**Kick-off: belt-driven internal grinding spindle**

A maker of internal grinding machines wants a new wheelhead spindle. Its users grind bores in turning workpieces and lose hours realigning the head whenever bearings are changed. We expect to build 300 a year.

**Work.** Wheels are 25 to 40 mm across and up to 20 mm wide, with a 3/8 inch hole, either cemented on or held by an M5 screw. Bores are up to 50 mm deep. The grinding force is 50 N across the wheel, which may yield by 0.05 mm at most. Runout at the quill socket: 0.005 mm or less.

**Drive.** The machine's 750 W motor turns the spindle at up to 15,500 rpm, anticlockwise seen from the wheel. The flat belt pulls 200 N sideways, away from the operator, on a 60 mm pulley. The operator must be shielded from that pulley on his side.

**Fixed interfaces**
- Slide: dovetail 110 mm wide at the sole, 16 mm high, flanks at 76 degrees. Spindle axis horizontal, 70 mm above the sole.
- Pulley: taper 1:4, 21 mm at the large end, 27 mm long, M14 x 1.5 nut.
- Users' existing quills: taper 1:10, 14 mm at the mouth, M10 draw thread.

**Limits.** 450 x 170 x 160 mm (length, width, height) with quill, without wheel and pulley. 22 kg at most, so that one fitter can lift it.

**Surroundings.** Water-based coolant and grit hit the wheel end all day. The machine offers neither compressed air nor pumped oil at the head.

**Service.** The operator must be able to check, top up and renew the lubricant with the unit on its slide, and change quills there with hand spanners. For new bearings, the running parts must come out and go back without disturbing the alignment on the slide.

**Our means.** We are a spindle works with turning, milling, grinding, sheet-metal work, heat treatment and finishing in house. Suppliers provide castings, forgings, mouldings, pressings, springs and standard parts.

---

## What the belt and the wheel do to the shaft

The belt pulls harder than the wheel pushes, and both act outside the bearings. I put the supports 152 mm apart, with the wheel's middle 116.5 mm ahead of the front one and the pulley's middle 88.5 mm behind the rear one. In the worst direction the loads add:

- rear support: (200 x 240.5 + 50 x 116.5) / 152 = 355 N
- front support: (200 x 88.5 + 50 x 268.5) / 152 = 205 N

The torque is small: 750 W / 1,623 rad/s = 0.46 N m. Stiffness, speed and dirt therefore decide the design, and strength does not.

## Choices that shape the head

| Question | Taken | Weighed against | Why the other loses |
|---|---|---|---|
| Where the bearings sit | A sleeve that draws out of the body forwards | Seats bored in the body | New bearings would mean stripping the head on its slide, or taking it off and realigning it |
| Lubrication | Oil well and felt wicks | Grease; oil mist | Good grease would stand the speed, but cannot be seen or renewed from outside; mist needs air |
| Preload | Springs | Fixed spacers | A shaft 10 K warmer than the sleeve grows 152 x 11.5e-6 x 10 = 0.017 mm, which spacers cannot follow |
| Sealing | Labyrinths and flingers | Rubber lips | The 30 mm hub runs at 24 m/s, too fast for an ordinary nitrile lip |
| Quill shank | 10 mm | 8 mm | 8 mm bends 0.038 mm by itself; with about 0.011 mm from quill neck and shaft, only 0.001 mm is left for the bearings |

## Bearings that keep their preload when warm

Each end has a tandem pair of 7006 C bearings, 30 x 55 x 13, so the 355 N is shared by two. The speed factor is 42.5 x 15,500 = 660,000, which suits light oiling.

The front cap clamps the front outer rings against a shoulder, and this fixes the wheel along the axis. Eight springs push the rear outer rings rearward. One spring gives 81,500 x 0.8⁴ / (8 x 4.2³ x 10) = 5.6 N/mm. Squeezed 6 mm, eight of them give 270 N. The 0.017 mm of growth changes that by less than 1 N. The rear cap stands 1 mm clear as a stop.

## A quill that bends less than the limit

The load acts 46 mm from the root of the shank. Deflection is 50 x 46³ / (3 x 210,000 x 491) = 0.016 mm, and stress is 50 x 46 / 98 = 23 MPa. I estimate 0.03 mm at the wheel with quill neck, shaft and bearings included. The shank is 56.5 mm long with its wheel seat, which covers a 50 mm bore.

The M5 screw alone cannot clamp a wheel, as the 21 mm seat is longer than the wheels are. The step behind them is only (10 - 9.5) / 2 = 0.25 mm high and could crack a wheel clamped on it, and the 8.5 mm head of an M5 socket cap screw slips into the wheel's 3/8 inch hole. Each quill therefore comes with five spacers, 16 mm across and 3, 6, 9, 12 and 15 mm long, countersunk to sit on the step. With them come a front flange, 16 mm across and 5 mm thick, an M5 x 16 screw and paper washers for the wheel's faces. The spacer behind the wheel is the one that makes 22 to 25 mm with it, which serves widths from 7 to 20 mm; wheels of 4 to 7 mm take the 15 mm spacer behind and the 3 mm one in front.

At 1.5 N m the screw pulls with about 1.5 / (0.2 x 0.005) = 1,500 N. Friction on the step alone then holds 0.15 x 1,500 x 0.0049 = 1.1 N m, against the motor's 0.46 N m. A wheel just under 10 mm wide stands farthest out, 55 mm from the root. There the shank bends 50 x 55³ / (3 x 210,000 x 491) = 0.027 mm, and I estimate 0.04 mm in all.

Seen from the wheel, the shaft runs anticlockwise, so grinding torque tightens the quill's right-hand thread. The front cap is left-handed for the same reason: drag from the rotor tightens it.

## Oil that must pass the bearings

Oil stands 40 mm above the sole. The lowest ball is at 70 - 24.75 = 45.25 mm, so no ball churns in the well. Two wicks lift oil to a 31 mm track on the shaft. From there cones rise to both bearing pairs and carry it outwards.

The sleeve's bore falls both ways from a crest between the wicks and has no drain, so oil thrown onto it also leaves through the bearings. At the rear it drops through a hole. In front it returns by a 3.1 mm gallery drilled under the bearing seat. The seat stays unbroken.

## Keeping coolant out without air

Each flinger runs in a stepped recess of its cap with 0.5 mm of radial gap. The axial gap is 0.5 mm in front and 1 mm at the rear. Coolant that passes the front flinger falls into a groove in the cap and leaves through a hole under the sleeve's neck. Brass bushings reach under the slingers' rims and keep the oil in.

## Body, shroud and the way out

The body's hollow is the oil well. Behind it, a 7 mm shroud covers the pulley on the operator's side and is open towards the belt. The sight glass looks out of the body's side towards the operator. In the rear wall it would lie inside the shroud, where nothing stops him from reaching in beside the running belt. The side curves in below, so the glass is sunk in a 24 mm seat to lie level.

A drain plug would have the same fault in the rear wall, and low in the side it would empty onto the slide. The old oil is drawn off through the filler instead: a 6 mm hose passes the 18 mm gap between sleeve and wall down to the well's floor. A 100 ml syringe with this hose comes with each head. Two strokes take out the 0.15 litres but for a few millilitres.

The sleeve sits in bores of 74 and 72 mm. The wider mouth lets the O-rings, 73 mm across, pass the lock screw's hole untouched. That screw has a cone point 0.3 mm behind its seat in the sleeve, so tightening it draws the collar home. The rear cap is 70 mm across and the wick tubes are sunk in the sleeve, so they pass the 72 mm bore.

## How 300 a year are made

| Piece | Material | Process | What it asks of the shape |
|---|---|---|---|
| Body | Cast iron | Sand cast with a core, stress relieved, machined, scraped | Fillets, draft, core carried through both end bores |
| Sleeve | Steel C45 | Turned, drilled, ground | Both seats on one axis, thread reliefs, a spot face to start the gallery |
| Shaft | 42CrMo4 | Turned, nitrided, ground | Reliefs and shoulder radii |
| Quill | 42CrMo4 | Turned, induction hardened, ground | Taper and wheel seat ground together |
| Wheel spacers, front flange | 42CrMo4 | Turned, hardened, ground | Parallel faces |
| Slingers, locknuts | 42CrMo4 | Turned, ground | Centred on the journals |
| Caps, flingers | C45 | Turned, blackened; flingers also ground | Threads true to their faces |
| Spring carrier, thrust ring | C45 | Turned; ring hardened and ground | Equal pocket depths, parallel faces |
| Lip bushings, wick tubes | Brass C360 | Turned | Walls of 1 mm or more |
| Filler cap | 11SMnPb30 | Turned | Vented under its disc |
| Wicks | Felt | Die cut | Flat outline |
| Instruction plate | Aluminium A356 | Investment cast | Curve and border come from the mould |
| Name plate, number disc | Aluminium 5052, steel DC01 | Laser cut; name plate's field milled 0.3 mm deep | Holes clear of the edges |

Bearings, O-rings, sight glass, lock screw, gallery ball, filler washer, drive screws, wheel screws, paper washers and oil syringes are bought. The springs are coiled to order.

## Building it

1. Front bearings, slinger and locknut go on the shaft.
2. The shaft enters the sleeve from the front, and the front cap follows.
3. From the rear come carrier, springs, thrust ring, bearings, slinger, locknut and cap.
4. The flingers are screwed against the locknuts and jam them. M4 set screws in the flingers trim the built rotor to G1.
5. Wick tubes and O-rings go on, and the sleeve slides into the body with its weep hole down.
6. The lock screw is tightened to 8 N m. Then come oil, filler cap and quill.

## Check against the brief

| Target | Verdict |
|---|---|
| 15,500 rpm | Bearings suit it: speed factor 660,000, against the 1,000,000 or so that such P4 bearings stand even on grease; running temperature to be tested |
| 750 W, 200 N belt pull | Met: 200 x 69 / 1,164 = 12 MPa at the shaft's weakest section, the rear thread relief; even five times that at its sharp corner is 60 MPa, against a fatigue limit of about 400 MPa |
| 0.05 mm at 50 N | To be tested; estimated 0.03 mm, and 0.04 mm for a narrow wheel on its spacer |
| Runout 0.005 mm | To be tested |
| Wheels, 50 mm bores | Met: 9.5 mm seat 21 mm long for cemented wheels, 56.5 mm of shank; wheels held by the M5 screw are clamped between the spacers and front flange that come with the quill |
| Dovetail, axis height, pulley, quills | Met as given, but for the pulley's nut: its thread starts 13 mm behind the taper. The machine's maker must say whether the pulley's hub reaches that far; if not, the thread must start nearer the taper |
| 450 x 170 x 160 mm | Met: 409 x 150 x 142 mm over filler cap and plate |
| 22 kg | Met: 18.4 kg |
| Pulley shielded | Met on the operator's side: the shroud runs more than 20 mm past the pulley's taper |
| Coolant and grit, no air or pumped oil | Needs neither supply; tightness to be tested |
| Lubricant service on the slide | Met: checked by the sight glass, topped up and renewed by the filler, both on the operator's side and outside the shroud |
| Quill change on the slide | Flats are there for hand spanners, 16 mm on the quill and 17 mm on the shaft. Safe reach is open: the shaft's flats lie inside the shroud beside the belt, so the machine's maker must say how the drive is locked off first |
| Bearings without realigning | Met: the body stays clamped; the oil is drawn off first, as it stands 6 mm above the foot of the body's 72 mm bore; the rear sleeve O-ring drags over the well's unramped front edge on its way out, so it is renewed each time |

These weak spots remain, and the first and last must be settled before release:

- The wicks rub at 25 m/s, about 2 W each by estimate, and are wearing parts that can be changed only with the cartridge out. Their oil delivery needs testing; if it falls short, the wicks must be made wider, and their tubes and springs with them.
- The gallery's front end lies lower than its outlet and keeps its oil at every change.
- The sleeve is ground to suit its own body with 0.005 mm of play, so a spare must be fitted to it.
- More than 8 N m on the lock screw may pull the sleeve out of round. The seats must be measured with it tightened, and the torque marked on the instruction plate.

The wheel spacers, front flange and syringe are packed loose, so the model shows the quill bare.

design.py (build123d, millimetres) builds the pieces and their assembly, and ends with product, the parts list, where each made piece names the folder of its shop programs. Its other words: bodies: what moves as one, the first standing still; joins: how the copies of a body hold; joints: a tree, each at 0 in the pose drawn; stops: copies that meet at the end of a range; order: each copy with the way it comes from, and how far; show: about six seconds of the product at work; comes_out: pulls right out; part_of: the larger machine; yearly: how many are made in a year; spec: the ratings, loads, sizes and flows of such a product; fills: oil, gas, sand, potting or vacuum in a vessel, not drawn; tolerances: datums, sizes and fits that matter, by piece. Part 1 of 2:

FILE: design.py
"""Belt-driven internal grinding spindle: a cartridge with wick oiling in a cast body with a dovetail base."""
from math import cos, radians, sin, tan

from build123d import *


SLIP, CLOSE, EDGE, ROOT, DRAFT = 0.02, 0.01, 0.4, 0.6, 1  # play of turned and of ground fits, broken edges, shoulder radii, and the casting's draft
PITCH, RELIEF_W, RELIEF_DEPTH = 1.5, 3, 1.1  # threads and their reliefs

# Body; x runs along the spindle from the block's front face, z up from the sole
AXIS_H = 70
BLOCK_L, BLOCK_W, BLOCK_TOP, BLOCK_BOTTOM = 150, 131, 140, 5
CROWN_R, UPPER_R, LOWER_R, EDGE_R = 140, 42, 54, 12
BODY_L, SHROUD_WALL, SHROUD_R = 239, 7, 6
LIP_Y, LIP_BLEND, LIP_CORNER, LIP_R = 15, 28, 4, 2.5
BASE_FRONT, BASE_W, BASE_H, FLANK, LEDGE, CREASE_R = -17, 110, 16, 76, 3, 2  # the maker's dovetail for the grinder's slide; flank and ledge in degrees
WELL_FRONT, WELL_REAR, WELL_WALL, WELL_R, OIL_LEVEL = -35, -128, 12, 8, 40  # oil well
BORE, MOUTH, MOUTH_L = 72, 74, 25  # H7; the wider mouth lets the O-rings pass the lock screw's hole untouched
LEAD_IN, CAST_LEAD_IN, LEAD_ANGLE = 1, 2, 30  # ramps for the O-rings
SIGHT_X, SIGHT_Y, SIGHT_THREAD, SIGHT_L, SIGHT_SEAT_D = -60, 56.5, 14, 9, 24  # sight glass M14 x 1.5, level in the curved side below the name plate; its seat admits a 16 mm socket
PORT_TILT = 32  # filler and lock screw point at the axis from this far above level
FILLER_X, FILLER_SEAT = -101, 77.5
FILLER_THREAD, FILLER_MOUTH = 24, 25.5
BOSS_D, BOSS_FOOT_D, BOSS_L, BOSS_LEAN, BOSS_R = 37, 50, 16, 5, 3
LOCK_X, LOCK_D, LOCK_L, LOCK_SINK_D = -18.5, 8, 35, 15
LOCK_THREAD_TOP, LOCK_SINK, LOCK_CLEAR_D = 54, 68, 9  # from the axis; the point bears, the head stays free
LOCK_SEAT, LOCK_DRAW, LOCK_POINT, LOCK_PILOT_D = 33, 0.3, 3, 4  # the 90 degree seat lies ahead of the point, which at 8 N m turns the sleeve true and draws its collar home

# Bearings 7006 in two matched tandem pairs, back to back, and what clamps them
JOURNAL, SEAT, BEARING_W = 30, 55, 13
JOURNAL_D, FRONT_SEAT, REAR_SEAT = JOURNAL + 0.004, SEAT + 0.005, SEAT + 0.01  # k5 and H5, with more play where the outer rings slide
JOURNAL_LIMITS, SEAT_LIMITS = [-0.002, 0.004], [-0.002, 0.006]  # under and over those sizes, for P4 rings
RING_LEAD, RING_LEAD_L = 0.7, 1  # lead-ins on journals and seats
INNER_RING, OUTER_RING, BALL, BALLS = 38, 47.5, 7, 14
FRONT, REAR, FLOAT = 52, -126, 1  # outer faces of the pairs, and the rear pair's room to slide
FRONT_IN, REAR_IN, REAR_STOP = FRONT - 2 * BEARING_W, REAR + 2 * BEARING_W, REAR - FLOAT
JOURNAL_END, NUT_END, THREAD_END = 6.5, 22, 30  # outward from those faces
NUT_THREAD, NUT_D, NUT_PILOT_L = 25, 38, 5.5  # M25 x 1.5, which the bearings pass freely; the nut is centred on the journal
NUT_SLOTS, NUT_SLOT_W, NUT_SLOT_L, NUT_SLOT_ROOT = 4, 5, 5, 16.5  # for a hook spanner; at the rear they stand out of the sleeve
SLINGER_D, SLINGER_RIM, SLINGER_HUB, SLINGER_WEB, SLINGER_W = 47, 44, 1, 2.5, 8
BUSH_D, BUSH_PRESS, BUSH_BORE, BUSH_L, GUTTER_D, GUTTER_AT, GUTTER_W = 43, 0.07, 39, 12, 41, 1.5, 3
NUT_W = NUT_END - SLINGER_WEB

# Spring preload
RING_D, RING_BORE, RING_T = SEAT - 0.2, 42, 4
CARRIER_D, CARRIER_BORE, CARRIER_L, POCKET_D, POCKET_L = SEAT - 0.1, 40, 16, 5.3, 13
SPRINGS, SPRING_CIRCLE, SPRING_D, SPRING_WIRE, SPRING_COILS, SPRING_FREE, SPRING_L = 8, 47, 5, 0.8, 10, 21, 15  # 270 N together
CARRIER_X = REAR_IN + RING_T + SPRING_L - POCKET_L + CARRIER_L

# Sleeve
COLLAR_D, COLLAR_T, COLLAR_R = 98, 4.5, 5
NOSE_D, NOSE_L, NECK_D, NECK_X, SLEEVE_END = 80, 61.5, 68, 68.5, 75.5
LAND_PLAY, SLEEVE_WAIST = 0.005, 71  # both lands are ground to suit the body's bores
CREST_X, CREST_D, FUNNEL_D = -59, 38.5, 47  # the bore falls both ways from its crest, so oil thrown off the shaft can leave only through the bearings
SUMP_D, OUTLET_X, OUTLET_D, OUTLET_W = 71, -41, 57, 4  # the front cap's thread relief gathers that oil, and a groove lets it into the well
GALLERY_D, GALLERY_R, GALLERY_SLOPE, GALLERY_L = 3.1, 36.3, 3, 107.5  # drilled from the cone's underside to join the two, clear of the seats
SPOT_D, SPOT_L = 4, 5  # a spot face in the cone, on which its drills start square
PLUG_D, PLUG_DEPTH = 3.175, 6.5  # a 1/8 inch ball shuts its mouth
RETURN_D, VENT_D = 3, 3  # the rear pair's oil return; the holes by which the sleeve breathes into the well, and the well through the filler cap
ORING_X, ORING_D, ORING_CORD, ORING_GROOVE = (-30, -137.5), 68, 2.5, 3.3  # squeezed 20%

# Caps, outward from their noses
CAP_D, CAP_T, CAP_L = 76, 12, 88.5 - FRONT
CAP_THREAD, CAP_THREAD_END, CAP_NOSE_D, CAP_NOSE_L = 60, 12.5, 54.5, 3  # M60 x 1.5, left-hand in front, so that any drag of the rotor tightens both
CAP_ROOM_D, CAP_ROOM_L, BUSH_END, CAP_FLOOR, CAP_RECESS = 48.5, 10, 16, NUT_END + 1, 3.5
CAP_SEAL_D, CAP_SEAL_CORD, CAP_SEAL_BORE, CAP_SEAL_AT, CAP_SEAL_END, CAP_PLAY = 58, 2, 61.2, 12, 17, 0.1  # an O-ring in the thread's relief, squeezed 20%
NOTCHES, NOTCH_W, NOTCH_L = 8, 3, 2  # let oil through the front cap's nose, however it stands
CATCH_D, CATCH_W, WEEPS, WEEP_D, WEEP_AT = 52, 4, 6, 3, 20  # coolant that passes the front flinger falls into this groove, and leaves by the lowest hole
WEEP_ROOM_D, WEEP_ROOM_END, NECK_WEEP_D = 64, 22, 4  # then by a ring room outside the O-ring, and a hole under the sleeve's neck
REAR_CAP_D, SPANNER_D, SPANNER_L = 70, 5, 5  # each rim has a hole for a hook spanner
SLEEVE_REAR = REAR_STOP - CAP_SEAL_END

# Flingers: they slide on the shaft's ends, and are screwed against the locknuts as their jam nuts
FLINGER_D, FLINGER_L = 40, 20
FLINGER_HUB_D, FLINGER_HUB_L, GAP = 30, 11.5, 0.5  # labyrinth
TRIMS, TRIM_CIRCLE, TRIM_D, TRIM_PITCH, TRIM_L = 4, 30, 4, 0.7, 6.5  # M4, for a pin spanner, and for the set screws that trim the built rotor to G1
FLINGER_THREAD_L, REAR_CAP_L = THREAD_END - NUT_END, CAP_L - FLOAT - GAP

# Shaft
SHAFT_FRONT, SHAFT_REAR, END_D = 97.5, -243, 21
PULLEY_X, PULLEY_L, PULLEY_TAPER = -188, 27, 1 / 4  # the maker's pulley taper
TAIL_THREAD, TAIL_L, TAIL_NECK_D, TAIL_NECK_X = 14, 15, 11.6, -218  # M14 x 1.5 for the pulley nut
FLATS, FLATS_L, FLATS_X = 17, 8.5, REAR - NUT_END - FLINGER_L - GAP  # a spanner holds the shaft here, between rear flinger and pulley
SHOULDER_D, SHOULDER_L, TRACK_D, TRACK_L = 37, 3, 31, 30  # the wicks run on a ground track, from which cones rise to both bearing pairs
SOCKET_D, SOCKET_L, SOCKET_TAPER, SOCKET_THREAD, SOCKET_DEPTH = 14, 22, 1 / 10, 10, 44  # the maker's quill socket with M10

# Quill, from the socket's mouth
QUILL_NECK, QUILL_COLLAR_D, QUILL_COLLAR_L, QUILL_FLATS = 4, 19, 8, 16
QUILL_D, QUILL_L, WHEEL_D, WHEEL_L = 10, 68.5, 9.5, 21  # a wheel with a 3/8 inch hole is cemented on this seat, up to the step, or clamped there between a loose spacer and front flange
QUILL_CONE, QUILL_STUD = 20, 38
WHEEL_SCREW, WHEEL_PITCH, WHEEL_SCREW_L = 5, 0.8, 12  # M5 for the wheel's screw

# Wick oilers, sunk in the sleeve's underside, so that they come out with the cartridge
WICK_X, TUBE_SEAT, TUBE_SINK_D = (CREST_X + 10, CREST_X - 10), 32.5, 12.5
TUBE_THREAD, TUBE_PITCH, TUBE_THREAD_L, TUBE_RELIEF = 10, 1, 11, 2
TUBE_HEAD_D, TUBE_HEAD_T, TUBE_SLOT_W, TUBE_SLOT_DEPTH, TUBE_D, TUBE_L, TUBE_BORE, INLET_D = 12, 2.5, 1.5, 1.2, 8.5, 15.5, 6.5, 4.3
WICK_SPRING_D, WICK_SPRING_WIRE, WICK_SPRING_COILS, WICK_SPRING_FREE, WICK_SPRING_L = 5, 0.3, 12, 14, 8  # 0.4 N
WICK_T, WICK_W = 3, 5.5
WICK_HEAD, WICK_TAIL = TUBE_SEAT - TRACK_D / 2 - WICK_SPRING_L, WICK_SPRING_L + TUBE_HEAD_T

# Filler cap, plates and their drive screws
KNOB_D, KNOB_T, DISC_D, DISC_T, DISC_SCREWS = 38, 8, 34.5, 0.8, 28
KNOB_STUD, KNOB_RELIEF, GASKET_D, GASKET_BORE, GASKET_T = 15, 2.6, 32, 22, 3  # the gasket stays in the relief, and is squeezed to its width
VENT_SLOT_W, VENT_SLOT_DEPTH = 2, 0.5  # under the disc
PLATE_X, PLATE_L, PLATE_W, PLATE_T, PLATE_SCREWS_L, PLATE_SCREWS_W = -76, 95, 53, 2, 89, 47
PLATE_R = CROWN_R + PLATE_T
FIELD, FIELD_BORDERS = 0.3, ((5.5, 2), (2.5, 5.5))  # borders at the ends and sides, which leave a land at each screw
NAME_X, NAME_Z, NAME_L, NAME_H, NAME_T, NAME_SCREWS = -86, 73.5, 102, 19, 1.5, 94
NAME_RIM, NAME_END_R, NAME_NOTCH = 1.2, 18, 3.5
PIN_HEAD_D, PIN_HEAD_T = 3.2, 1.2
PIN_D, PIN_L, PIN_CLEAR, PIN_HOLE_D, PIN_HOLE_L = 1.75, 6.4, 2.1, 1.7, 6.5  # type U, No. 0; 1.9 over its flutes, drawn at their mean diameter

# Turned contours: (diameter, z), with a chamfer as third value, or a radius if that is negative
SLEEVE_NOSE = [(NECK_D, SLEEVE_END, EDGE), (NECK_D, NECK_X), (NOSE_D, NOSE_L), (NOSE_D, COLLAR_T, -COLLAR_R), (COLLAR_D, COLLAR_T, EDGE), (COLLAR_D, 0, EDGE)]
SLEEVE_TAIL = [(BORE - LAND_PLAY, SLEEVE_REAR, 1), (BORE - LAND_PLAY, WELL_REAR - 3), (SLEEVE_WAIST, WELL_REAR - 1),
               (SLEEVE_WAIST, WELL_FRONT - 2), (BORE - LAND_PLAY, WELL_FRONT), (BORE - LAND_PLAY, 1 - MOUTH_L)]
SLEEVE_PILOT = [(MOUTH - LAND_PLAY, 1 - MOUTH_L, EDGE), (MOUTH - LAND_PLAY, 0)]
SLEEVE_MOUTH = [(WEEP_ROOM_D, SLEEVE_END, EDGE), (WEEP_ROOM_D, FRONT + CAP_SEAL_END)]
FUNNELS = [(FUNNEL_D, FRONT_IN), (CREST_D, CREST_X), (CARRIER_BORE, CARRIER_X)]
SHAFT_STEP = [(END_D - CLOSE, THREAD_END, -ROOT), (NUT_THREAD, THREAD_END, 1)]
SHAFT_RELIEF = [(NUT_THREAD, JOURNAL_END + RELIEF_W), *[(NUT_THREAD - 2 * RELIEF_DEPTH, JOURNAL_END + z) for z in (RELIEF_W, 0)]]
SHAFT_JOURNAL = [(JOURNAL - RING_LEAD, JOURNAL_END), (JOURNAL_D, JOURNAL_END - RING_LEAD_L), (JOURNAL_D, -2 * BEARING_W, -ROOT), (SHOULDER_D, -2 * BEARING_W)]
SHAFT_CONES = [(SHOULDER_D, REAR_IN + SHOULDER_L), (TRACK_D, CREST_X - TRACK_L / 2), (TRACK_D, CREST_X + TRACK_L / 2), (SHOULDER_D, FRONT_IN - SHOULDER_L)]
SHAFT_NOSE = (END_D - CLOSE, SHAFT_FRONT, EDGE)
PULLEY_SEAT = [(END_D - CLOSE - PULLEY_L * PULLEY_TAPER, PULLEY_X - PULLEY_L), (END_D - CLOSE, PULLEY_X)]
TAIL_NECK = [(TAIL_THREAD, SHAFT_REAR + TAIL_L), (TAIL_NECK_D, SHAFT_REAR + TAIL_L + RELIEF_W), (TAIL_NECK_D, TAIL_NECK_X)]
SOCKET = [(SOCKET_D, SHAFT_FRONT), (SOCKET_D - SOCKET_L * SOCKET_TAPER, SHAFT_FRONT - SOCKET_L)]
QUILL_SHANK = [(WHEEL_D, QUILL_L, EDGE), (WHEEL_D, QUILL_L - WHEEL_L), (QUILL_D, QUILL_L - WHEEL_L - EDGE), (QUILL_D, QUILL_NECK + QUILL_COLLAR_L, -1),
               (QUILL_COLLAR_D, QUILL_NECK + QUILL_COLLAR_L, 0.8), (QUILL_COLLAR_D, QUILL_NECK, EDGE)]
QUILL_TAPER = [(SOCKET_D - QUILL_CONE * SOCKET_TAPER, -QUILL_CONE), (SOCKET_D + QUILL_NECK * SOCKET_TAPER, QUILL_NECK)]
QUILL_RELIEF = [(SOCKET_THREAD, -QUILL_CONE - RELIEF_W - 2), (SOCKET_THREAD - 2 * RELIEF_DEPTH, -QUILL_CONE - RELIEF_W),
                (SOCKET_THREAD - 2 * RELIEF_DEPTH, -QUILL_CONE, -ROOT)]
CAP_SPIGOT = [(CAP_NOSE_D, 0, EDGE), (CAP_NOSE_D, CAP_NOSE_L), (CAP_THREAD, CAP_NOSE_L, 1), (CAP_THREAD, CAP_THREAD_END + 1), (CAP_SEAL_BORE - CAP_PLAY, CAP_THREAD_END + 2)]
FRONT_CAP_OUT = CAP_SPIGOT + [(CAP_SEAL_BORE - CAP_PLAY, WEEP_ROOM_END), (WEEP_ROOM_D - CAP_PLAY, WEEP_ROOM_END, EDGE), (WEEP_ROOM_D - CAP_PLAY, CAP_L - CAP_T),
                              (CAP_D, CAP_L - CAP_T, EDGE), (CAP_D, CAP_L, 1)]
REAR_CAP_OUT = CAP_SPIGOT + [(CAP_SEAL_BORE - CAP_PLAY, CAP_SEAL_END), (REAR_CAP_D, CAP_SEAL_END, EDGE), (REAR_CAP_D, REAR_CAP_L, 1)]
CAP_ROOM = [(CAP_ROOM_D, 0, EDGE), (CAP_ROOM_D, CAP_ROOM_L), (BUSH_D, CAP_ROOM_L, EDGE), (BUSH_D, BUSH_END), (BUSH_BORE, BUSH_END), (BUSH_BORE, CAP_FLOOR), (FLINGER_HUB_D + 2 * GAP, CAP_FLOOR)]
FLINGER_OUT = [(FLINGER_HUB_D, 0, EDGE), (FLINGER_HUB_D, FLINGER_HUB_L), (FLINGER_D, FLINGER_HUB_L, EDGE), (FLINGER_D, FLINGER_L, 1.5)]
FLINGER_IN = [(NUT_THREAD, 0), (NUT_THREAD, FLINGER_THREAD_L + RELIEF_W), (END_D, FLINGER_THREAD_L + RELIEF_W, EDGE), (END_D, FLINGER_L)]
NUT_IN = [(JOURNAL + CLOSE, 0, EDGE), (JOURNAL + CLOSE, NUT_PILOT_L), (NUT_THREAD, NUT_PILOT_L), (NUT_THREAD, NUT_W)]
SLINGER_OUT = [(INNER_RING, 0), (INNER_RING, SLINGER_HUB), (SLINGER_D, SLINGER_HUB, EDGE), (SLINGER_D, SLINGER_W, EDGE)]
SLINGER_IN = [(SLINGER_RIM, SLINGER_W), (SLINGER_RIM, SLINGER_WEB), (JOURNAL + CLOSE, SLINGER_WEB), (JOURNAL + CLOSE, 0)]
TUBE_OUT = [(TUBE_D, TUBE_L, EDGE), (TUBE_D, TUBE_THREAD_L), (TUBE_THREAD, TUBE_THREAD_L - TUBE_PITCH), (TUBE_THREAD, 0), (TUBE_HEAD_D, 0), (TUBE_HEAD_D, -TUBE_HEAD_T, EDGE)]
KNOB_OUT = [(FILLER_THREAD, -KNOB_STUD, 1), (FILLER_THREAD, 0), (KNOB_D, 0, EDGE), (KNOB_D, KNOB_T, 1)]
WICK_SIDE = [(WICK_T / 2, -WICK_TAIL), (WICK_T / 2, 0), (WICK_W / 2, 0), (WICK_W / 2, WICK_HEAD)]
WICK_OUTLINE = WICK_SIDE + [(-x, y) for x, y in WICK_SIDE[::-1]]

UPWARD = (Align.CENTER, Align.CENTER, Align.MIN)
DOWNWARD = (Align.CENTER, Align.CENTER, Align.MAX)


def half_section(corners):
    """The half section of a turned piece, in the XZ plane."""
    with BuildSketch() as section:
        with BuildLine():
            Polyline([(d / 2, z) for d, z, *_ in corners], close=True)
        make_face()
        for d, z, size in (c for c in corners if len(c) == 3):
            (chamfer if size > 0 else fillet)(section.vertices().sort_by_distance((d / 2, z))[0], abs(size))
    return (Plane.XZ * section.sketch).face()


def ring(outside, bore, start, length, edge=0):
    """The half section of a ring, groove or plain tube."""
    broken = (edge,) if edge else ()
    return half_section([(d, z, *broken) for d, z in ((bore, start), (outside, start), (outside, start + length), (bore, start + length))])


def outward(corners, face, way):
    """A contour that is measured outward from a bearing pair or a cap's nose, along the spindle."""
    return [(d, face + way * z, *size) for d, z, *size in corners]


def along(x, way=1):
    """A place on the spindle axis whose z points forward, or rearward."""
    return Pos(x, 0, AXIS_H) * Rot(0, 90 * way, 0)


def port(x, radius):
    """A place on the operator's side whose z points away from the spindle axis."""
    return Pos(x, 0, AXIS_H) * Rot(PORT_TILT - 90, 0, 0) * Pos(0, 0, radius)


def plate_screws(radius):
    """The four drive screws of the instruction plate, about the crown's centre."""
    return [Rot(side * PLATE_SCREWS_W / 2 / radians(PLATE_R), 0, 0) * Pos(end * PLATE_SCREWS_L / 2, 0, radius) for end in (-1, 1) for side in (-1, 1)]


def pair(apart, z):
    return [Pos(end * apart / 2, 0, z) for end in (-1, 1)]


ON_CROWN = Pos(PLATE_X, 0, BLOCK_TOP - CROWN_R)
ON_SIDE = Pos(NAME_X, BLOCK_W / 2, NAME_Z) * Rot(-90, 0, 0)
SIGHT = Pos(SIGHT_X, SIGHT_Y, OIL_LEVEL) * Rot(-90, 0, 0)
GALLERY = Pos(GALLERY_R, 0, NECK_X) * Rot(0, GALLERY_SLOPE, 0)
TUBES = [Pos(x, 0, AXIS_H - TUBE_SEAT) for x in WICK_X]
SLEEVE_DRAINS = [(RETURN_D, REAR_STOP - RELIEF_W / 2), (NECK_WEEP_D, FRONT + WEEP_AT)]
WEEP_HOLES = [Pos(0, 0, WEEP_AT) * p * Rot(0, 90, 0) for p in PolarLocations(CAP_SEAL_BORE / 2, WEEPS)]


def block_section(x, inset=0):
    """The block's outline across the axis at x: flat sides, crowned top and bottom, round corners."""
    with BuildSketch() as section:
        with Locations((0, AXIS_H)):
            Rectangle(BLOCK_W - 2 * inset, 2 * BLOCK_TOP)
        for centre in (BLOCK_TOP - CROWN_R, BLOCK_BOTTOM + CROWN_R):
            with Locations((0, centre)):
                Circle(CROWN_R - inset, mode=Mode.INTERSECT)
        corners = [v for v in section.vertices() if abs(v.X) > 1]
        fillet([v for v in corners if v.Y > AXIS_H], UPPER_R - inset)
        fillet(section.vertices().group_by(Axis.Y)[0], LOWER_R - inset)
    return (Plane.YZ.offset(x) * section.sketch).face()


def block(front, rear, inset, edge):
    """A length of that outline with rounded ends."""
    with BuildPart() as solid:
        extrude(block_section(front, inset), front - rear, dir=(-1, 0, 0))
        fillet(solid.faces().filter_by(Axis.X).edges(), edge)
    return solid.part


def pulley_room():
    """The hollow behind the block."""
    return block(1 - BLOCK_L, -BODY_L - EDGE_R, SHROUD_WALL, SHROUD_R)


def rear_end():
    """The plane in which shroud and base end."""
    return Plane(Pos(-BODY_L, 0, 0) * Rot(0, 90 + DRAFT, 0))


def shroud():
    """The pulley shroud, open to the belt's side."""
    with BuildPart() as wall:
        extrude(block_section(EDGE_R - BLOCK_L), BODY_L, dir=(-1, 0, 0))
        add(pulley_room(), mode=Mode.SUBTRACT)
        with BuildSketch() as opening:
            with Locations((LIP_BLEND / 2 - BLOCK_L, LIP_Y)):
                Rectangle(BODY_L, BLOCK_W, align=Align.MAX)
            fillet(opening.vertices().sort_by_distance((0, LIP_Y))[0], LIP_BLEND)
        extrude(amount=BLOCK_TOP, mode=Mode.SUBTRACT)
        split(bisect_by=rear_end())
        fillet([e for e in wall.faces().sort_by(Axis.X)[0].edges() if abs(e.center().Y - LIP_Y) < SLIP], LIP_CORNER)
        fillet(wall.faces().filter_by(rear_end()).sort_by(Axis.X)[0].edges().filter_by(lambda e: e.center().Y > BLOCK_W / 3), LIP_R)
    return wall.part


def dovetail():
    flank_top = BASE_W / 2 - BASE_H / tan(radians(FLANK))
    ridge = BASE_H + flank_top * tan(radians(LEDGE))
    with BuildPart() as base:
        with BuildSketch(Plane.YZ.offset(BASE_FRONT)):
            Polygon((-BASE_W / 2, 0), (BASE_W / 2, 0), (flank_top, BASE_H), (0, ridge), (-flank_top, BASE_H), align=None)
        extrude(amount=-BODY_L)
        split(bisect_by=rear_end())
        for side in (-1, 1):
            split(bisect_by=Plane((BASE_FRONT, 0, 0), z_dir=(-1, side * tan(radians(DRAFT)), 0)))
        add(pulley_room(), mode=Mode.SUBTRACT)
    return base.part


def body_casting():
    """The body before it is bored and drilled."""
    with BuildPart() as body:
        add(block(0, -BLOCK_L, 0, EDGE_R))
        # Filler boss, sloped on top to leave the sand
        with BuildSketch(Plane(port(FILLER_X, FILLER_SEAT))):
            Circle(BOSS_D / 2)
        with BuildSketch(Plane(port(FILLER_X, FILLER_SEAT - BOSS_L) * Pos(0, -BOSS_LEAN, 0))):
            Circle(BOSS_FOOT_D / 2)
        loft(ruled=True)
        fillet(body.edges(Select.NEW), BOSS_R)
        add(dovetail())
        add(shroud())
        # Fillets between base and block, then the oil well
        sides = body.edges().filter_by(Axis.X).filter_by_position(Axis.Z, BASE_H + 0.1, BASE_H + 1).sort_by(SortBy.LENGTH)[-2:]
        front = body.edges().filter_by(GeomType.ELLIPSE).filter_by_position(Axis.X, BASE_FRONT - 1, BASE_FRONT)
        fillet(sides + front, CREASE_R)
        add(block(WELL_FRONT, WELL_REAR, WELL_WALL, WELL_R), mode=Mode.SUBTRACT)
    return body.part


def make_body():
    with BuildPart() as body:
        add(body_casting())
        # Mouth, front wall and rear wall, each with its ramp
        for x, d, lead in ((0, MOUTH, LEAD_IN), (-MOUTH_L, BORE, LEAD_IN), (WELL_REAR, BORE, CAST_LEAD_IN)):
            with Locations(along(x)):
                Cylinder(d / 2, MOUTH_L, align=DOWNWARD, mode=Mode.SUBTRACT)
                Cone(d / 2, d / 2 + lead, lead / tan(radians(LEAD_ANGLE)), align=DOWNWARD, mode=Mode.SUBTRACT)
        # Sight glass, filler, lock screw, drive screws
        with Locations(SIGHT):
            Hole(SIGHT_THREAD / 2, 2 * SIGHT_L)
            Cylinder(SIGHT_SEAT_D / 2, WELL_WALL, align=UPWARD, mode=Mode.SUBTRACT)
        with Locations(port(FILLER_X, FILLER_SEAT)):
            CounterSinkHole(FILLER_THREAD / 2, FILLER_MOUTH / 2, FILLER_SEAT - BORE / 2, 90)
        for d, floor in ((LOCK_SINK_D, LOCK_SINK), (LOCK_CLEAR_D, LOCK_THREAD_TOP), (LOCK_D, 0)):
            with Locations(port(LOCK_X, floor)):
                Cylinder(d / 2, FILLER_SEAT, align=UPWARD, mode=Mode.SUBTRACT)
        with Locations([ON_CROWN * p for p in plate_screws(CROWN_R)] + [ON_SIDE * p for p in pair(NAME_SCREWS, 0)]):
            Hole(PIN_HOLE_D / 2, PIN_HOLE_L)
    return body.part


def sleeve_end(seat, thread=CAP_THREAD):
    """Inward: the bore in which a cap's O-ring seals, its thread, and the lead-in of the bearing seat."""
    return [(CAP_SEAL_BORE, CAP_SEAL_END, 0.8), (CAP_SEAL_BORE, CAP_SEAL_AT), (thread, CAP_SEAL_AT, 0.5), (thread, 0), (seat + RING_LEAD, 0), (seat, -RING_LEAD_L)]


def make_sleeve():
    """Its +x side is the underside."""
    front = [*SLEEVE_MOUTH, *outward(sleeve_end(FRONT_SEAT), FRONT, 1), (FRONT_SEAT, FRONT_IN)]
    rear = [*outward(sleeve_end(REAR_SEAT), REAR_STOP, -1), (REAR_SEAT, CARRIER_X)]
    with BuildPart() as sleeve:
        revolve(half_section(SLEEVE_TAIL + SLEEVE_PILOT + SLEEVE_NOSE[::-1] + front + FUNNELS + rear[::-1]))
        revolve(ring(SUMP_D, SEAT, FRONT, RELIEF_W), mode=Mode.SUBTRACT)
        revolve(ring(CAP_THREAD + 0.5, SEAT, REAR_STOP, -RELIEF_W), mode=Mode.SUBTRACT)
        revolve(ring(BORE, OUTLET_D, OUTLET_X, OUTLET_W), mode=Mode.SUBTRACT)
        for z in ORING_X:
            revolve(ring(BORE, ORING_D, z - ORING_GROOVE / 2, ORING_GROOVE), mode=Mode.SUBTRACT)
        # Oil and coolant passages, wick tubes, vent, and the lock screw's seat
        with Locations(GALLERY):
            Cylinder(SPOT_D / 2, SPOT_L, align=DOWNWARD, mode=Mode.SUBTRACT)
            Cylinder(GALLERY_D / 2, GALLERY_L, align=DOWNWARD, mode=Mode.SUBTRACT)
        for d, z in SLEEVE_DRAINS:
            with Locations(Pos(0, 0, z) * Rot(0, 90, 0)):
                Cylinder(d / 2, BORE, align=UPWARD, mode=Mode.SUBTRACT)
        with Locations([along(0).inverse() * place for place in TUBES]):
            Cylinder(TUBE_THREAD / 2, TUBE_SEAT, align=UPWARD, mode=Mode.SUBTRACT)
            Cylinder(TUBE_SINK_D / 2, TUBE_SEAT, align=DOWNWARD, mode=Mode.SUBTRACT)
        with Locations(along(0).inverse() * port(CREST_X, 0)):
            Cylinder(VENT_D / 2, BORE, align=UPWARD, mode=Mode.SUBTRACT)
        with Locations(along(0).inverse() * port(LOCK_X + LOCK_DRAW, LOCK_SEAT)):
            Cone(0, LOCK_D, LOCK_D, align=UPWARD, mode=Mode.SUBTRACT)
            Cylinder(LOCK_PILOT_D / 2, LOCK_D, align=UPWARD, mode=Mode.SUBTRACT)
    return sleeve.part


def make_shaft():
    end = SHAFT_STEP + SHAFT_RELIEF + SHAFT_JOURNAL
    tail = [(0, SHAFT_REAR), (TAIL_THREAD, SHAFT_REAR, 1), *TAIL_NECK, *PULLEY_SEAT]
    socket = [*SOCKET, (SOCKET_THREAD, SHAFT_FRONT - SOCKET_L), (SOCKET_THREAD, SHAFT_FRONT - SOCKET_DEPTH), (0, SHAFT_FRONT - SOCKET_DEPTH)]
    with BuildPart() as shaft:
        revolve(half_section(tail + outward(end, REAR, -1) + SHAFT_CONES + outward(end, FRONT, 1)[::-1] + [SHAFT_NOSE] + socket))
        with Locations(pair(FLATS + END_D, FLATS_X)):
            Box(END_D, END_D, FLATS_L, align=DOWNWARD, mode=Mode.SUBTRACT)
    return shaft.part


def make_quill():
    """Its thread draws the taper home; the collar stays clear of the shaft."""
    with BuildPart() as quill:
        revolve(half_section([(0, -QUILL_STUD), (SOCKET_THREAD, -QUILL_STUD, 1), *QUILL_RELIEF, *QUILL_TAPER, *QUILL_SHANK[::-1], (0, QUILL_L)]))
        with Locations(pair(QUILL_FLATS + QUILL_COLLAR_D, QUILL_NECK)):
            Box(QUILL_COLLAR_D, QUILL_COLLAR_D, QUILL_COLLAR_L, align=UPWARD, mode=Mode.SUBTRACT)
        with Locations((0, 0, QUILL_L)):
            Hole(WHEEL_SCREW / 2, WHEEL_SCREW_L)
    return quill.part


def cap_recess(face):
    return [(FLINGER_D + 2 * GAP, face), (FLINGER_D + 2 * GAP, face - CAP_RECESS), (FLINGER_HUB_D + 2 * GAP, face - CAP_RECESS)]


def spanner_hole(d, face):
    return Pos(d / 2, 0, face - CAP_T / 2) * Rot(0, 90, 0)


def cap(outside):
    """Closes the sleeve; in front its nose clamps the outer rings, at the rear it stands clear of them."""
    d, face, _ = outside[-1]
    with BuildPart() as piece:
        revolve(half_section(outside + cap_recess(face) + CAP_ROOM[::-1]))
        revolve(ring(d, CAP_SEAL_D, CAP_THREAD_END, RELIEF_W), mode=Mode.SUBTRACT)
        with Locations(spanner_hole(d, face)):
            Hole(SPANNER_D / 2, SPANNER_L)
    return piece.part


def make_front_cap():
    with BuildPart() as front:
        add(cap(FRONT_CAP_OUT))
        with PolarLocations(CAP_NOSE_D / 2, NOTCHES):
            Box(CAP_NOSE_D / 4, NOTCH_W, NOTCH_L, align=UPWARD, mode=Mode.SUBTRACT)
        revolve(ring(CATCH_D, NUT_D, WEEP_AT - CATCH_W / 2, CATCH_W), mode=Mode.SUBTRACT)
        with Locations(WEEP_HOLES):
            Hole(WEEP_D / 2, 2 * WEEP_D)
    return front.part


def make_rear_cap():
    return cap(REAR_CAP_OUT)


def make_lip_bushing():
    """Reaches under the slinger's rim; its gutter leads drips round the shaft."""
    with BuildPart() as bushing:
        revolve(ring(BUSH_D + BUSH_PRESS, BUSH_BORE, 0, BUSH_L, EDGE))
        revolve(ring(BUSH_D + 1, GUTTER_D, GUTTER_AT, GUTTER_W), mode=Mode.SUBTRACT)
    return bushing.part


def make_flinger():
    with BuildPart() as flinger:
        revolve(half_section(FLINGER_OUT + FLINGER_IN[::-1]))
        revolve(ring(NUT_THREAD + 0.5, END_D, FLINGER_THREAD_L, RELIEF_W), mode=Mode.SUBTRACT)
        with Locations((0, 0, FLINGER_L)):
            with PolarLocations(TRIM_CIRCLE / 2, TRIMS):
                Hole(TRIM_D / 2, TRIM_L)
    return flinger.part


def make_slinger():
    with BuildPart() as slinger:
        revolve(half_section(SLINGER_OUT + SLINGER_IN))
    return slinger.part


def make_locknut():
    with BuildPart() as nut:
        revolve(half_section([(NUT_D, 0, EDGE), (NUT_D, NUT_W, EDGE), *NUT_IN[::-1]]))
        with BuildSketch(Plane.XY.offset(NUT_W)):
            with PolarLocations(NUT_SLOT_ROOT + NUT_SLOT_W, NUT_SLOTS):
                SlotOverall(2 * NUT_SLOT_W, NUT_SLOT_W)
        extrude(amount=-NUT_SLOT_L, mode=Mode.SUBTRACT)
    return nut.part


def make_spring_carrier():
    with BuildPart() as carrier:
        revolve(ring(CARRIER_D, CARRIER_BORE, 0, CARRIER_L, EDGE))
        with Locations((0, 0, CARRIER_L)):
            with PolarLocations(SPRING_CIRCLE / 2, SPRINGS):
                Hole(POCKET_D / 2, POCKET_L)
    return carrier.part


def plain_ring(outside, bore, length, edge=0):
    with BuildPart() as piece:
        revolve(ring(outside, bore, 0, length, edge))
    return piece.part


def make_thrust_ring():
    return plain_ring(RING_D, RING_BORE, RING_T, EDGE)


def make_preload_spring():
    return plain_ring(SPRING_D, SPRING_D - 2 * SPRING_WIRE, SPRING_L)


def make_wick_spring():
    return plain_ring(WICK_SPRING_D, WICK_SPRING_D - 2 * WICK_SPRING_WIRE, WICK_SPRING_L)


def make_wick_tube():
    """Its head lies under the oil; its mouth stands above the sleeve's bore, so that oil runs past it."""
    with BuildPart() as tube:
        revolve(half_section(TUBE_OUT + [(INLET_D, -TUBE_HEAD_T), (INLET_D, 0), (TUBE_BORE, 0), (TUBE_BORE, TUBE_L)]))
        revolve(ring(TUBE_THREAD, TUBE_D, 0, TUBE_RELIEF), mode=Mode.SUBTRACT)
        with Locations((0, 0, -TUBE_HEAD_T)):
            Box(TUBE_HEAD_D, TUBE_SLOT_W, TUBE_SLOT_DEPTH, align=UPWARD, mode=Mode.SUBTRACT)
    return tube.part


def make_wick():
    """Its shoulders sit on the spring, and its tail hangs through it into the oil."""
    with BuildPart() as wick:
        with BuildSketch(Plane.XZ):
            Polygon(*WICK_OUTLINE, align=None)
        extrude(amount=WICK_T / 2, both=True)
    return wick.part


def make_filler_cap():
    with BuildPart() as knob:  # its rim is knurled on the lathe and drawn plain
        revolve(half_section([(0, -KNOB_STUD), *KNOB_OUT, (0, KNOB_T)]))
        revolve(ring(FILLER_THREAD, FILLER_THREAD - 2 * RELIEF_DEPTH, -KNOB_RELIEF, KNOB_RELIEF), mode=Mode.SUBTRACT)
        with Locations(pair(DISC_SCREWS, KNOB_T)):
            Hole(PIN_HOLE_D / 2, PIN_HOLE_L)
        with Locations((0, 0, KNOB_T)):
            Hole(VENT_D / 2)
            Box(VENT_SLOT_W, KNOB_D, VENT_SLOT_DEPTH, align=(Align.CENTER, Align.MIN, Align.MAX), mode=Mode.SUBTRACT)
    return knob.part


def make_number_disc():
    with BuildPart() as disc:
        Cylinder(DISC_D / 2, DISC_T, align=UPWARD)
        with Locations(pair(DISC_SCREWS, DISC_T)):
            Hole(PIN_CLEAR / 2)
    return disc.part


def curved_patch(length, width, radius, height):
    turn = width / radians(PLATE_R)
    with BuildPart() as patch:
        with BuildSketch(Plane.XZ.rotated((-turn / 2, 0, 0))):
            with Locations((0, radius + height / 2)):
                Rectangle(length, height)
        revolve(axis=Axis.X, revolution_arc=turn)
    return patch.part


def plate_casting():
    """Curved to the crown, whose centre is its origin; the field lies inside a raised border."""
    with BuildPart() as plate:
        add(curved_patch(PLATE_L, PLATE_W, CROWN_R, PLATE_T))
        for end, side in FIELD_BORDERS:
            add(curved_patch(PLATE_L - 2 * end, PLATE_W - 2 * side, PLATE_R - FIELD, PLATE_T), mode=Mode.SUBTRACT)
    return plate.part


def make_instruction_plate():
    with BuildPart() as plate:
        add(plate_casting())
        with Locations(plate_screws(PLATE_R)):
            Hole(PIN_CLEAR / 2, 2 * PLATE_T)
    return plate.part


def name_outline(inset=0):
    """Bowed ends and hollow corners."""
    with BuildSketch() as outline:
        SlotOverall(NAME_L - 2 * inset, 2 * (NAME_END_R - inset))
        Rectangle(2 * NAME_L, NAME_H - 2 * inset, mode=Mode.INTERSECT)
        with GridLocations(NAME_L - 2, NAME_H, 2, 2):
            Circle(NAME_NOTCH + inset, mode=Mode.SUBTRACT)
    return outline.sketch.face()


def make_name_plate():
    with BuildPart() as plate:
        extrude(name_outline(), NAME_T, dir=(0, 0, 1))
        extrude(Pos(0, 0, NAME_T) * name_outline(NAME_RIM), FIELD, dir=(0, 0, -1), mode=Mode.SUBTRACT)
        with Locations(pair(NAME_SCREWS, NAME_T)):
            Hole(PIN_CLEAR / 2)
    return plate.part


# Bought parts
def make_inner_ring():
    with BuildPart() as inner:  # the balls are drawn as one with it, without their cage
        revolve(ring(INNER_RING, JOURNAL, 0, BEARING_W, 0.8))
        with Locations((0, 0, BEARING_W / 2)):
            with PolarLocations((JOURNAL + SEAT) / 4, BALLS):
                Sphere(BALL / 2, rotation=(0, 90, 0))
    return inner.part


def make_outer_ring():
    with BuildPart() as outer:  # its one high shoulder faces the middle of the shaft; drawn with two
        revolve(ring(SEAT, OUTER_RING, 0, BEARING_W, 0.8))
        with Locations((0, 0, BEARING_W / 2)):
            Torus((JOURNAL + SEAT) / 4, BALL / 2 + SLIP, mode=Mode.SUBTRACT)
    return outer.part


def o_ring(bore, cord):
    with BuildPart() as seal:
        Torus((bore + cord) / 2, cord / 2)
    return seal.part


def make_sleeve_o_ring():
    return o_ring(ORING_D, ORING_CORD)


def make_cap_o_ring():
    return o_ring(CAP_SEAL_D, CAP_SEAL_CORD)


def make_gallery_plug():
    with BuildPart() as ball:
        Sphere(PLUG_D / 2)
    return ball.part


def make_sight_glass():
    with BuildPart() as glass:  # drawn as one with its washer
        revolve(half_section([(10, -SIGHT_L), (SIGHT_THREAD, -SIGHT_L, 1), (SIGHT_THREAD, 0), (19, 0), (19, 3), (10, 3)]))
        with BuildSketch(Plane.XY.offset(3)):
            RegularPolygon(8, 6, major_radius=False)
        extrude(amount=4)
    return glass.part


def make_lock_screw():
    with BuildPart() as screw:  # ISO 4762 M8 with a cone point
        revolve(half_section([(0, -LOCK_L), (LOCK_D, -LOCK_L, LOCK_POINT), (LOCK_D, 0), (13, 0), (13, LOCK_D, 0.8), (0, LOCK_D)]))
        with BuildSketch(Plane.XY.offset(LOCK_D)):
            RegularPolygon(3, 6, major_radius=False, rotation=15)
        extrude(amount=-4.4, mode=Mode.SUBTRACT)
    return screw.part


def make_drive_screw():
    with BuildPart() as screw:
        revolve(half_section([(0, -PIN_L), (PIN_D, -PIN_L, 0.2), (PIN_D, 0), (PIN_HEAD_D, 0), (PIN_HEAD_D, PIN_HEAD_T, -1), (0, PIN_HEAD_T)]))
    return screw.part


def make_filler_gasket():
    return plain_ring(GASKET_D, GASKET_BORE, GASKET_T)

ENDS = [along(FRONT), along(REAR, -1)]
CAPS = [along(FRONT), along(REAR_STOP, -1)]
BEARINGS = [end * Pos(0, 0, -n * BEARING_W) for end in ENDS for n in (2, 1)]
CARRIER = along(CARRIER_X, -1)
LOCK = port(LOCK_X, LOCK_SEAT + LOCK_DRAW + LOCK_D / 2 - LOCK_POINT + LOCK_L)
KNOB = port(FILLER_X, FILLER_SEAT + KNOB_RELIEF)
PINS = [ON_CROWN * p for p in plate_screws(PLATE_R)] + [ON_SIDE * p for p in pair(NAME_SCREWS, NAME_T - FIELD)] + [KNOB * p for p in pair(DISC_SCREWS, KNOB_T + DISC_T)]

if __name__ == "__main__":
    assembly = Compound(children=[
        make_body(),  # Body-1
        along(0) * make_sleeve(),  # Sleeve-1
        along(0) * make_shaft(),  # Shaft-1
        along(SHAFT_FRONT) * make_quill(),  # Quill-1
        *[place * make_inner_ring() for place in BEARINGS],  # Bearing inner ring
        *[place * make_outer_ring() for place in BEARINGS],  # Bearing outer ring
        *[end * make_slinger() for end in ENDS],  # Slinger
        *[end * Pos(0, 0, SLINGER_WEB) * make_locknut() for end in ENDS],  # Locknut
        CAPS[0] * make_front_cap(),  # Front cap-1
        CAPS[1] * make_rear_cap(),  # Rear cap-1
        *[place * Pos(0, 0, CAP_THREAD_END + RELIEF_W / 2) * make_cap_o_ring() for place in CAPS],  # Cap O-ring
        *[place * Pos(0, 0, BUSH_END - BUSH_L) * make_lip_bushing() for place in CAPS],  # Lip bushing
        *[end * Pos(0, 0, NUT_END) * make_flinger() for end in ENDS],  # Flinger
        CARRIER * make_spring_carrier(),  # Spring carrier-1
        *[CARRIER * p * Pos(0, 0, CARRIER_L - POCKET_L) * make_preload_spring() for p in PolarLocations(SPRING_CIRCLE / 2, SPRINGS)],  # Preload spring
        along(REAR_IN) * make_thrust_ring(),  # Thrust ring-1
        *[along(x) * make_sleeve_o_ring() for x in ORING_X],  # Sleeve O-ring
        along(0) * GALLERY * Pos(0, 0, -PLUG_DEPTH) * make_gallery_plug(),  # Gallery plug-1
        LOCK * make_lock_screw(),  # Lock screw-1
        *[place * make_wick_tube() for place in TUBES],  # Wick tube
        *[place * make_wick_spring() for place in TUBES],  # Wick spring
        *[place * Pos(0, 0, WICK_SPRING_L) * make_wick() for place in TUBES],  # Wick
        SIGHT * make_sight_glass(),  # Sight glass-1
        KNOB * Pos(0, 0, -GASKET_T) * make_filler_gasket(),  # Filler gasket-1
        KNOB * make_filler_cap(),  # Filler cap-1
        KNOB * Pos(0, 0, KNOB_T) * make_number_disc(),  # Number disc-1
        ON_CROWN * make_instruction_plate(),  # Instruction plate-1
        ON_SIDE * make_name_plate(),  # Name plate-1
        *[place * make_drive_screw() for place in PINS],  # Drive screw
    ])

PAINT, BLACK = "#69675a paint", "blackened steel"
BEARING = {"bought": "angular contact ball bearing 7006 C P4 SUL, universally matched for tandem pairs, 30 x 55 x 13", "material": "bearing steel 100Cr6", "finish": "steel"}
FORWARD, REARWARD, UP, DOWN = [1, 0, 0], [-1, 0, 0], [0, 0, 1], [0, 0, -1]
OUTWARD = [0, cos(radians(PORT_TILT)), sin(radians(PORT_TILT))]


def made(name, material, finish, *threads):
    return {name: {"folder": name.lower().replace(" ", "_"), "material": material, "finish": finish, **({"threads": threads} if threads else {})}}


def thread(male, d, pitch, start, end, place=Pos()):
    return {"male": male, "d": d, "pitch": pitch, "from": list((place * Pos(0, 0, start)).position), "to": list((place * Pos(0, 0, end)).position)}


def copies(name, *numbers):
    return [f"{name}-{n}" for n in numbers]


def put(names, way=None, travel=None):
    return {"put": names if isinstance(names, list) else [names], **({"from": way, "travel": travel} if way else {})}


def bearing(n, way):
    return put([f"Bearing inner ring-{n}", f"Bearing outer ring-{n}"], way, 150)


CAP_THREADS = thread(True, CAP_THREAD, PITCH, CAP_NOSE_L, CAP_THREAD_END)
product = {
    "name": "Internal grinding spindle",
    "yearly": 300,
    "part_of": "internal grinding machine",
    "pieces": {
        **made("Body", "cast iron", PAINT, thread(False, FILLER_THREAD, PITCH, -KNOB_STUD, 0, port(FILLER_X, FILLER_SEAT)), thread(False, LOCK_D, 1.25, MOUTH / 2, LOCK_THREAD_TOP, port(LOCK_X, 0)),
               thread(False, SIGHT_THREAD, PITCH, -SIGHT_L, 0, SIGHT)),
        **made("Sleeve", "steel C45", PAINT, *[thread(False, CAP_THREAD, PITCH, RELIEF_W, CAP_SEAL_AT, along(0).inverse() * place) for place in CAPS],
               *[thread(False, TUBE_THREAD, TUBE_PITCH, 0, TUBE_THREAD_L, along(0).inverse() * place) for place in TUBES]),
        **made("Shaft", "alloy steel 42CrMo4", "steel", *[thread(True, NUT_THREAD, PITCH, JOURNAL_END + RELIEF_W, THREAD_END, along(0).inverse() * end) for end in ENDS],
               thread(True, TAIL_THREAD, PITCH, SHAFT_REAR, SHAFT_REAR + TAIL_L), thread(False, SOCKET_THREAD, PITCH, SHAFT_FRONT - SOCKET_DEPTH, SHAFT_FRONT - SOCKET_L)),
        **made("Quill", "alloy steel 42CrMo4", BLACK, thread(True, SOCKET_THREAD, PITCH, -QUILL_STUD, -QUILL_CONE - RELIEF_W),
               thread(False, WHEEL_SCREW, WHEEL_PITCH, QUILL_L - WHEEL_SCREW_L, QUILL_L)),
        **made("Front cap", "steel C45", BLACK, CAP_THREADS),
        **made("Rear cap", "steel C45", BLACK, CAP_THREADS),
        **made("Flinger", "steel C45", BLACK, thread(False, NUT_THREAD, PITCH, 0, FLINGER_THREAD_L)),
        **made("Lip bushing", "brass C360", "brass"),
        **made("Slinger", "alloy steel 42CrMo4", "steel"),
        **made("Locknut", "alloy steel 42CrMo4", BLACK, thread(False, NUT_THREAD, PITCH, NUT_PILOT_L, NUT_W)),
        **made("Spring carrier", "steel C45", "steel"),
        **made("Thrust ring", "steel C45", "steel"),
        **made("Preload spring", "spring steel", "steel"),
        **made("Wick spring", "spring steel", "steel"),
        **made("Wick tube", "brass C360", "brass", thread(True, TUBE_THREAD, TUBE_PITCH, TUBE_RELIEF, TUBE_THREAD_L)),
        **made("Wick", "felt", "white felt"),
        **made("Filler cap", "free-cutting steel 11SMnPb30", BLACK, thread(True, FILLER_THREAD, PITCH, -KNOB_STUD, -KNOB_RELIEF)),
        **made("Number disc", "steel DC01", BLACK),
        **made("Instruction plate", "aluminium A356", "aluminium"),
        **made("Name plate", "aluminium 5052-H32", "#8c1c2c paint"),
        "Bearing inner ring": BEARING,
        "Bearing outer ring": BEARING,
        "Sleeve O-ring": {"bought": f"ORING {ORING_D}x{ORING_CORD}", "material": "rubber NBR"},
        "Cap O-ring": {"bought": f"ORING {CAP_SEAL_D}x{CAP_SEAL_CORD}", "material": "rubber NBR"},
        "Gallery plug": {"bought": f"BALL {PLUG_D}"},
        "Sight glass": {"bought": "oil level sight glass M14 x 1.5, clear polyamide, with NBR washer", "material": "PA6", "finish": "clear", "threads": [thread(True, SIGHT_THREAD, PITCH, -SIGHT_L, 0)]},
        "Lock screw": {"bought": f"socket cap screw M{LOCK_D} x {LOCK_L}, 12.9, with cone point TC to ISO 4753", "material": "steel", "finish": PAINT,
                       "threads": [thread(True, LOCK_D, 1.25, LOCK_POINT - LOCK_L, 0)]},
        "Drive screw": {"bought": "round head drive screw with knurled shank, type U, No. 0 x 1/4", "material": "steel", "finish": "steel"},
        "Filler gasket": {"bought": "flat rubber washer 22 x 32 x 3, 60 Shore A", "material": "rubber NBR", "finish": "black rubber"},
    },
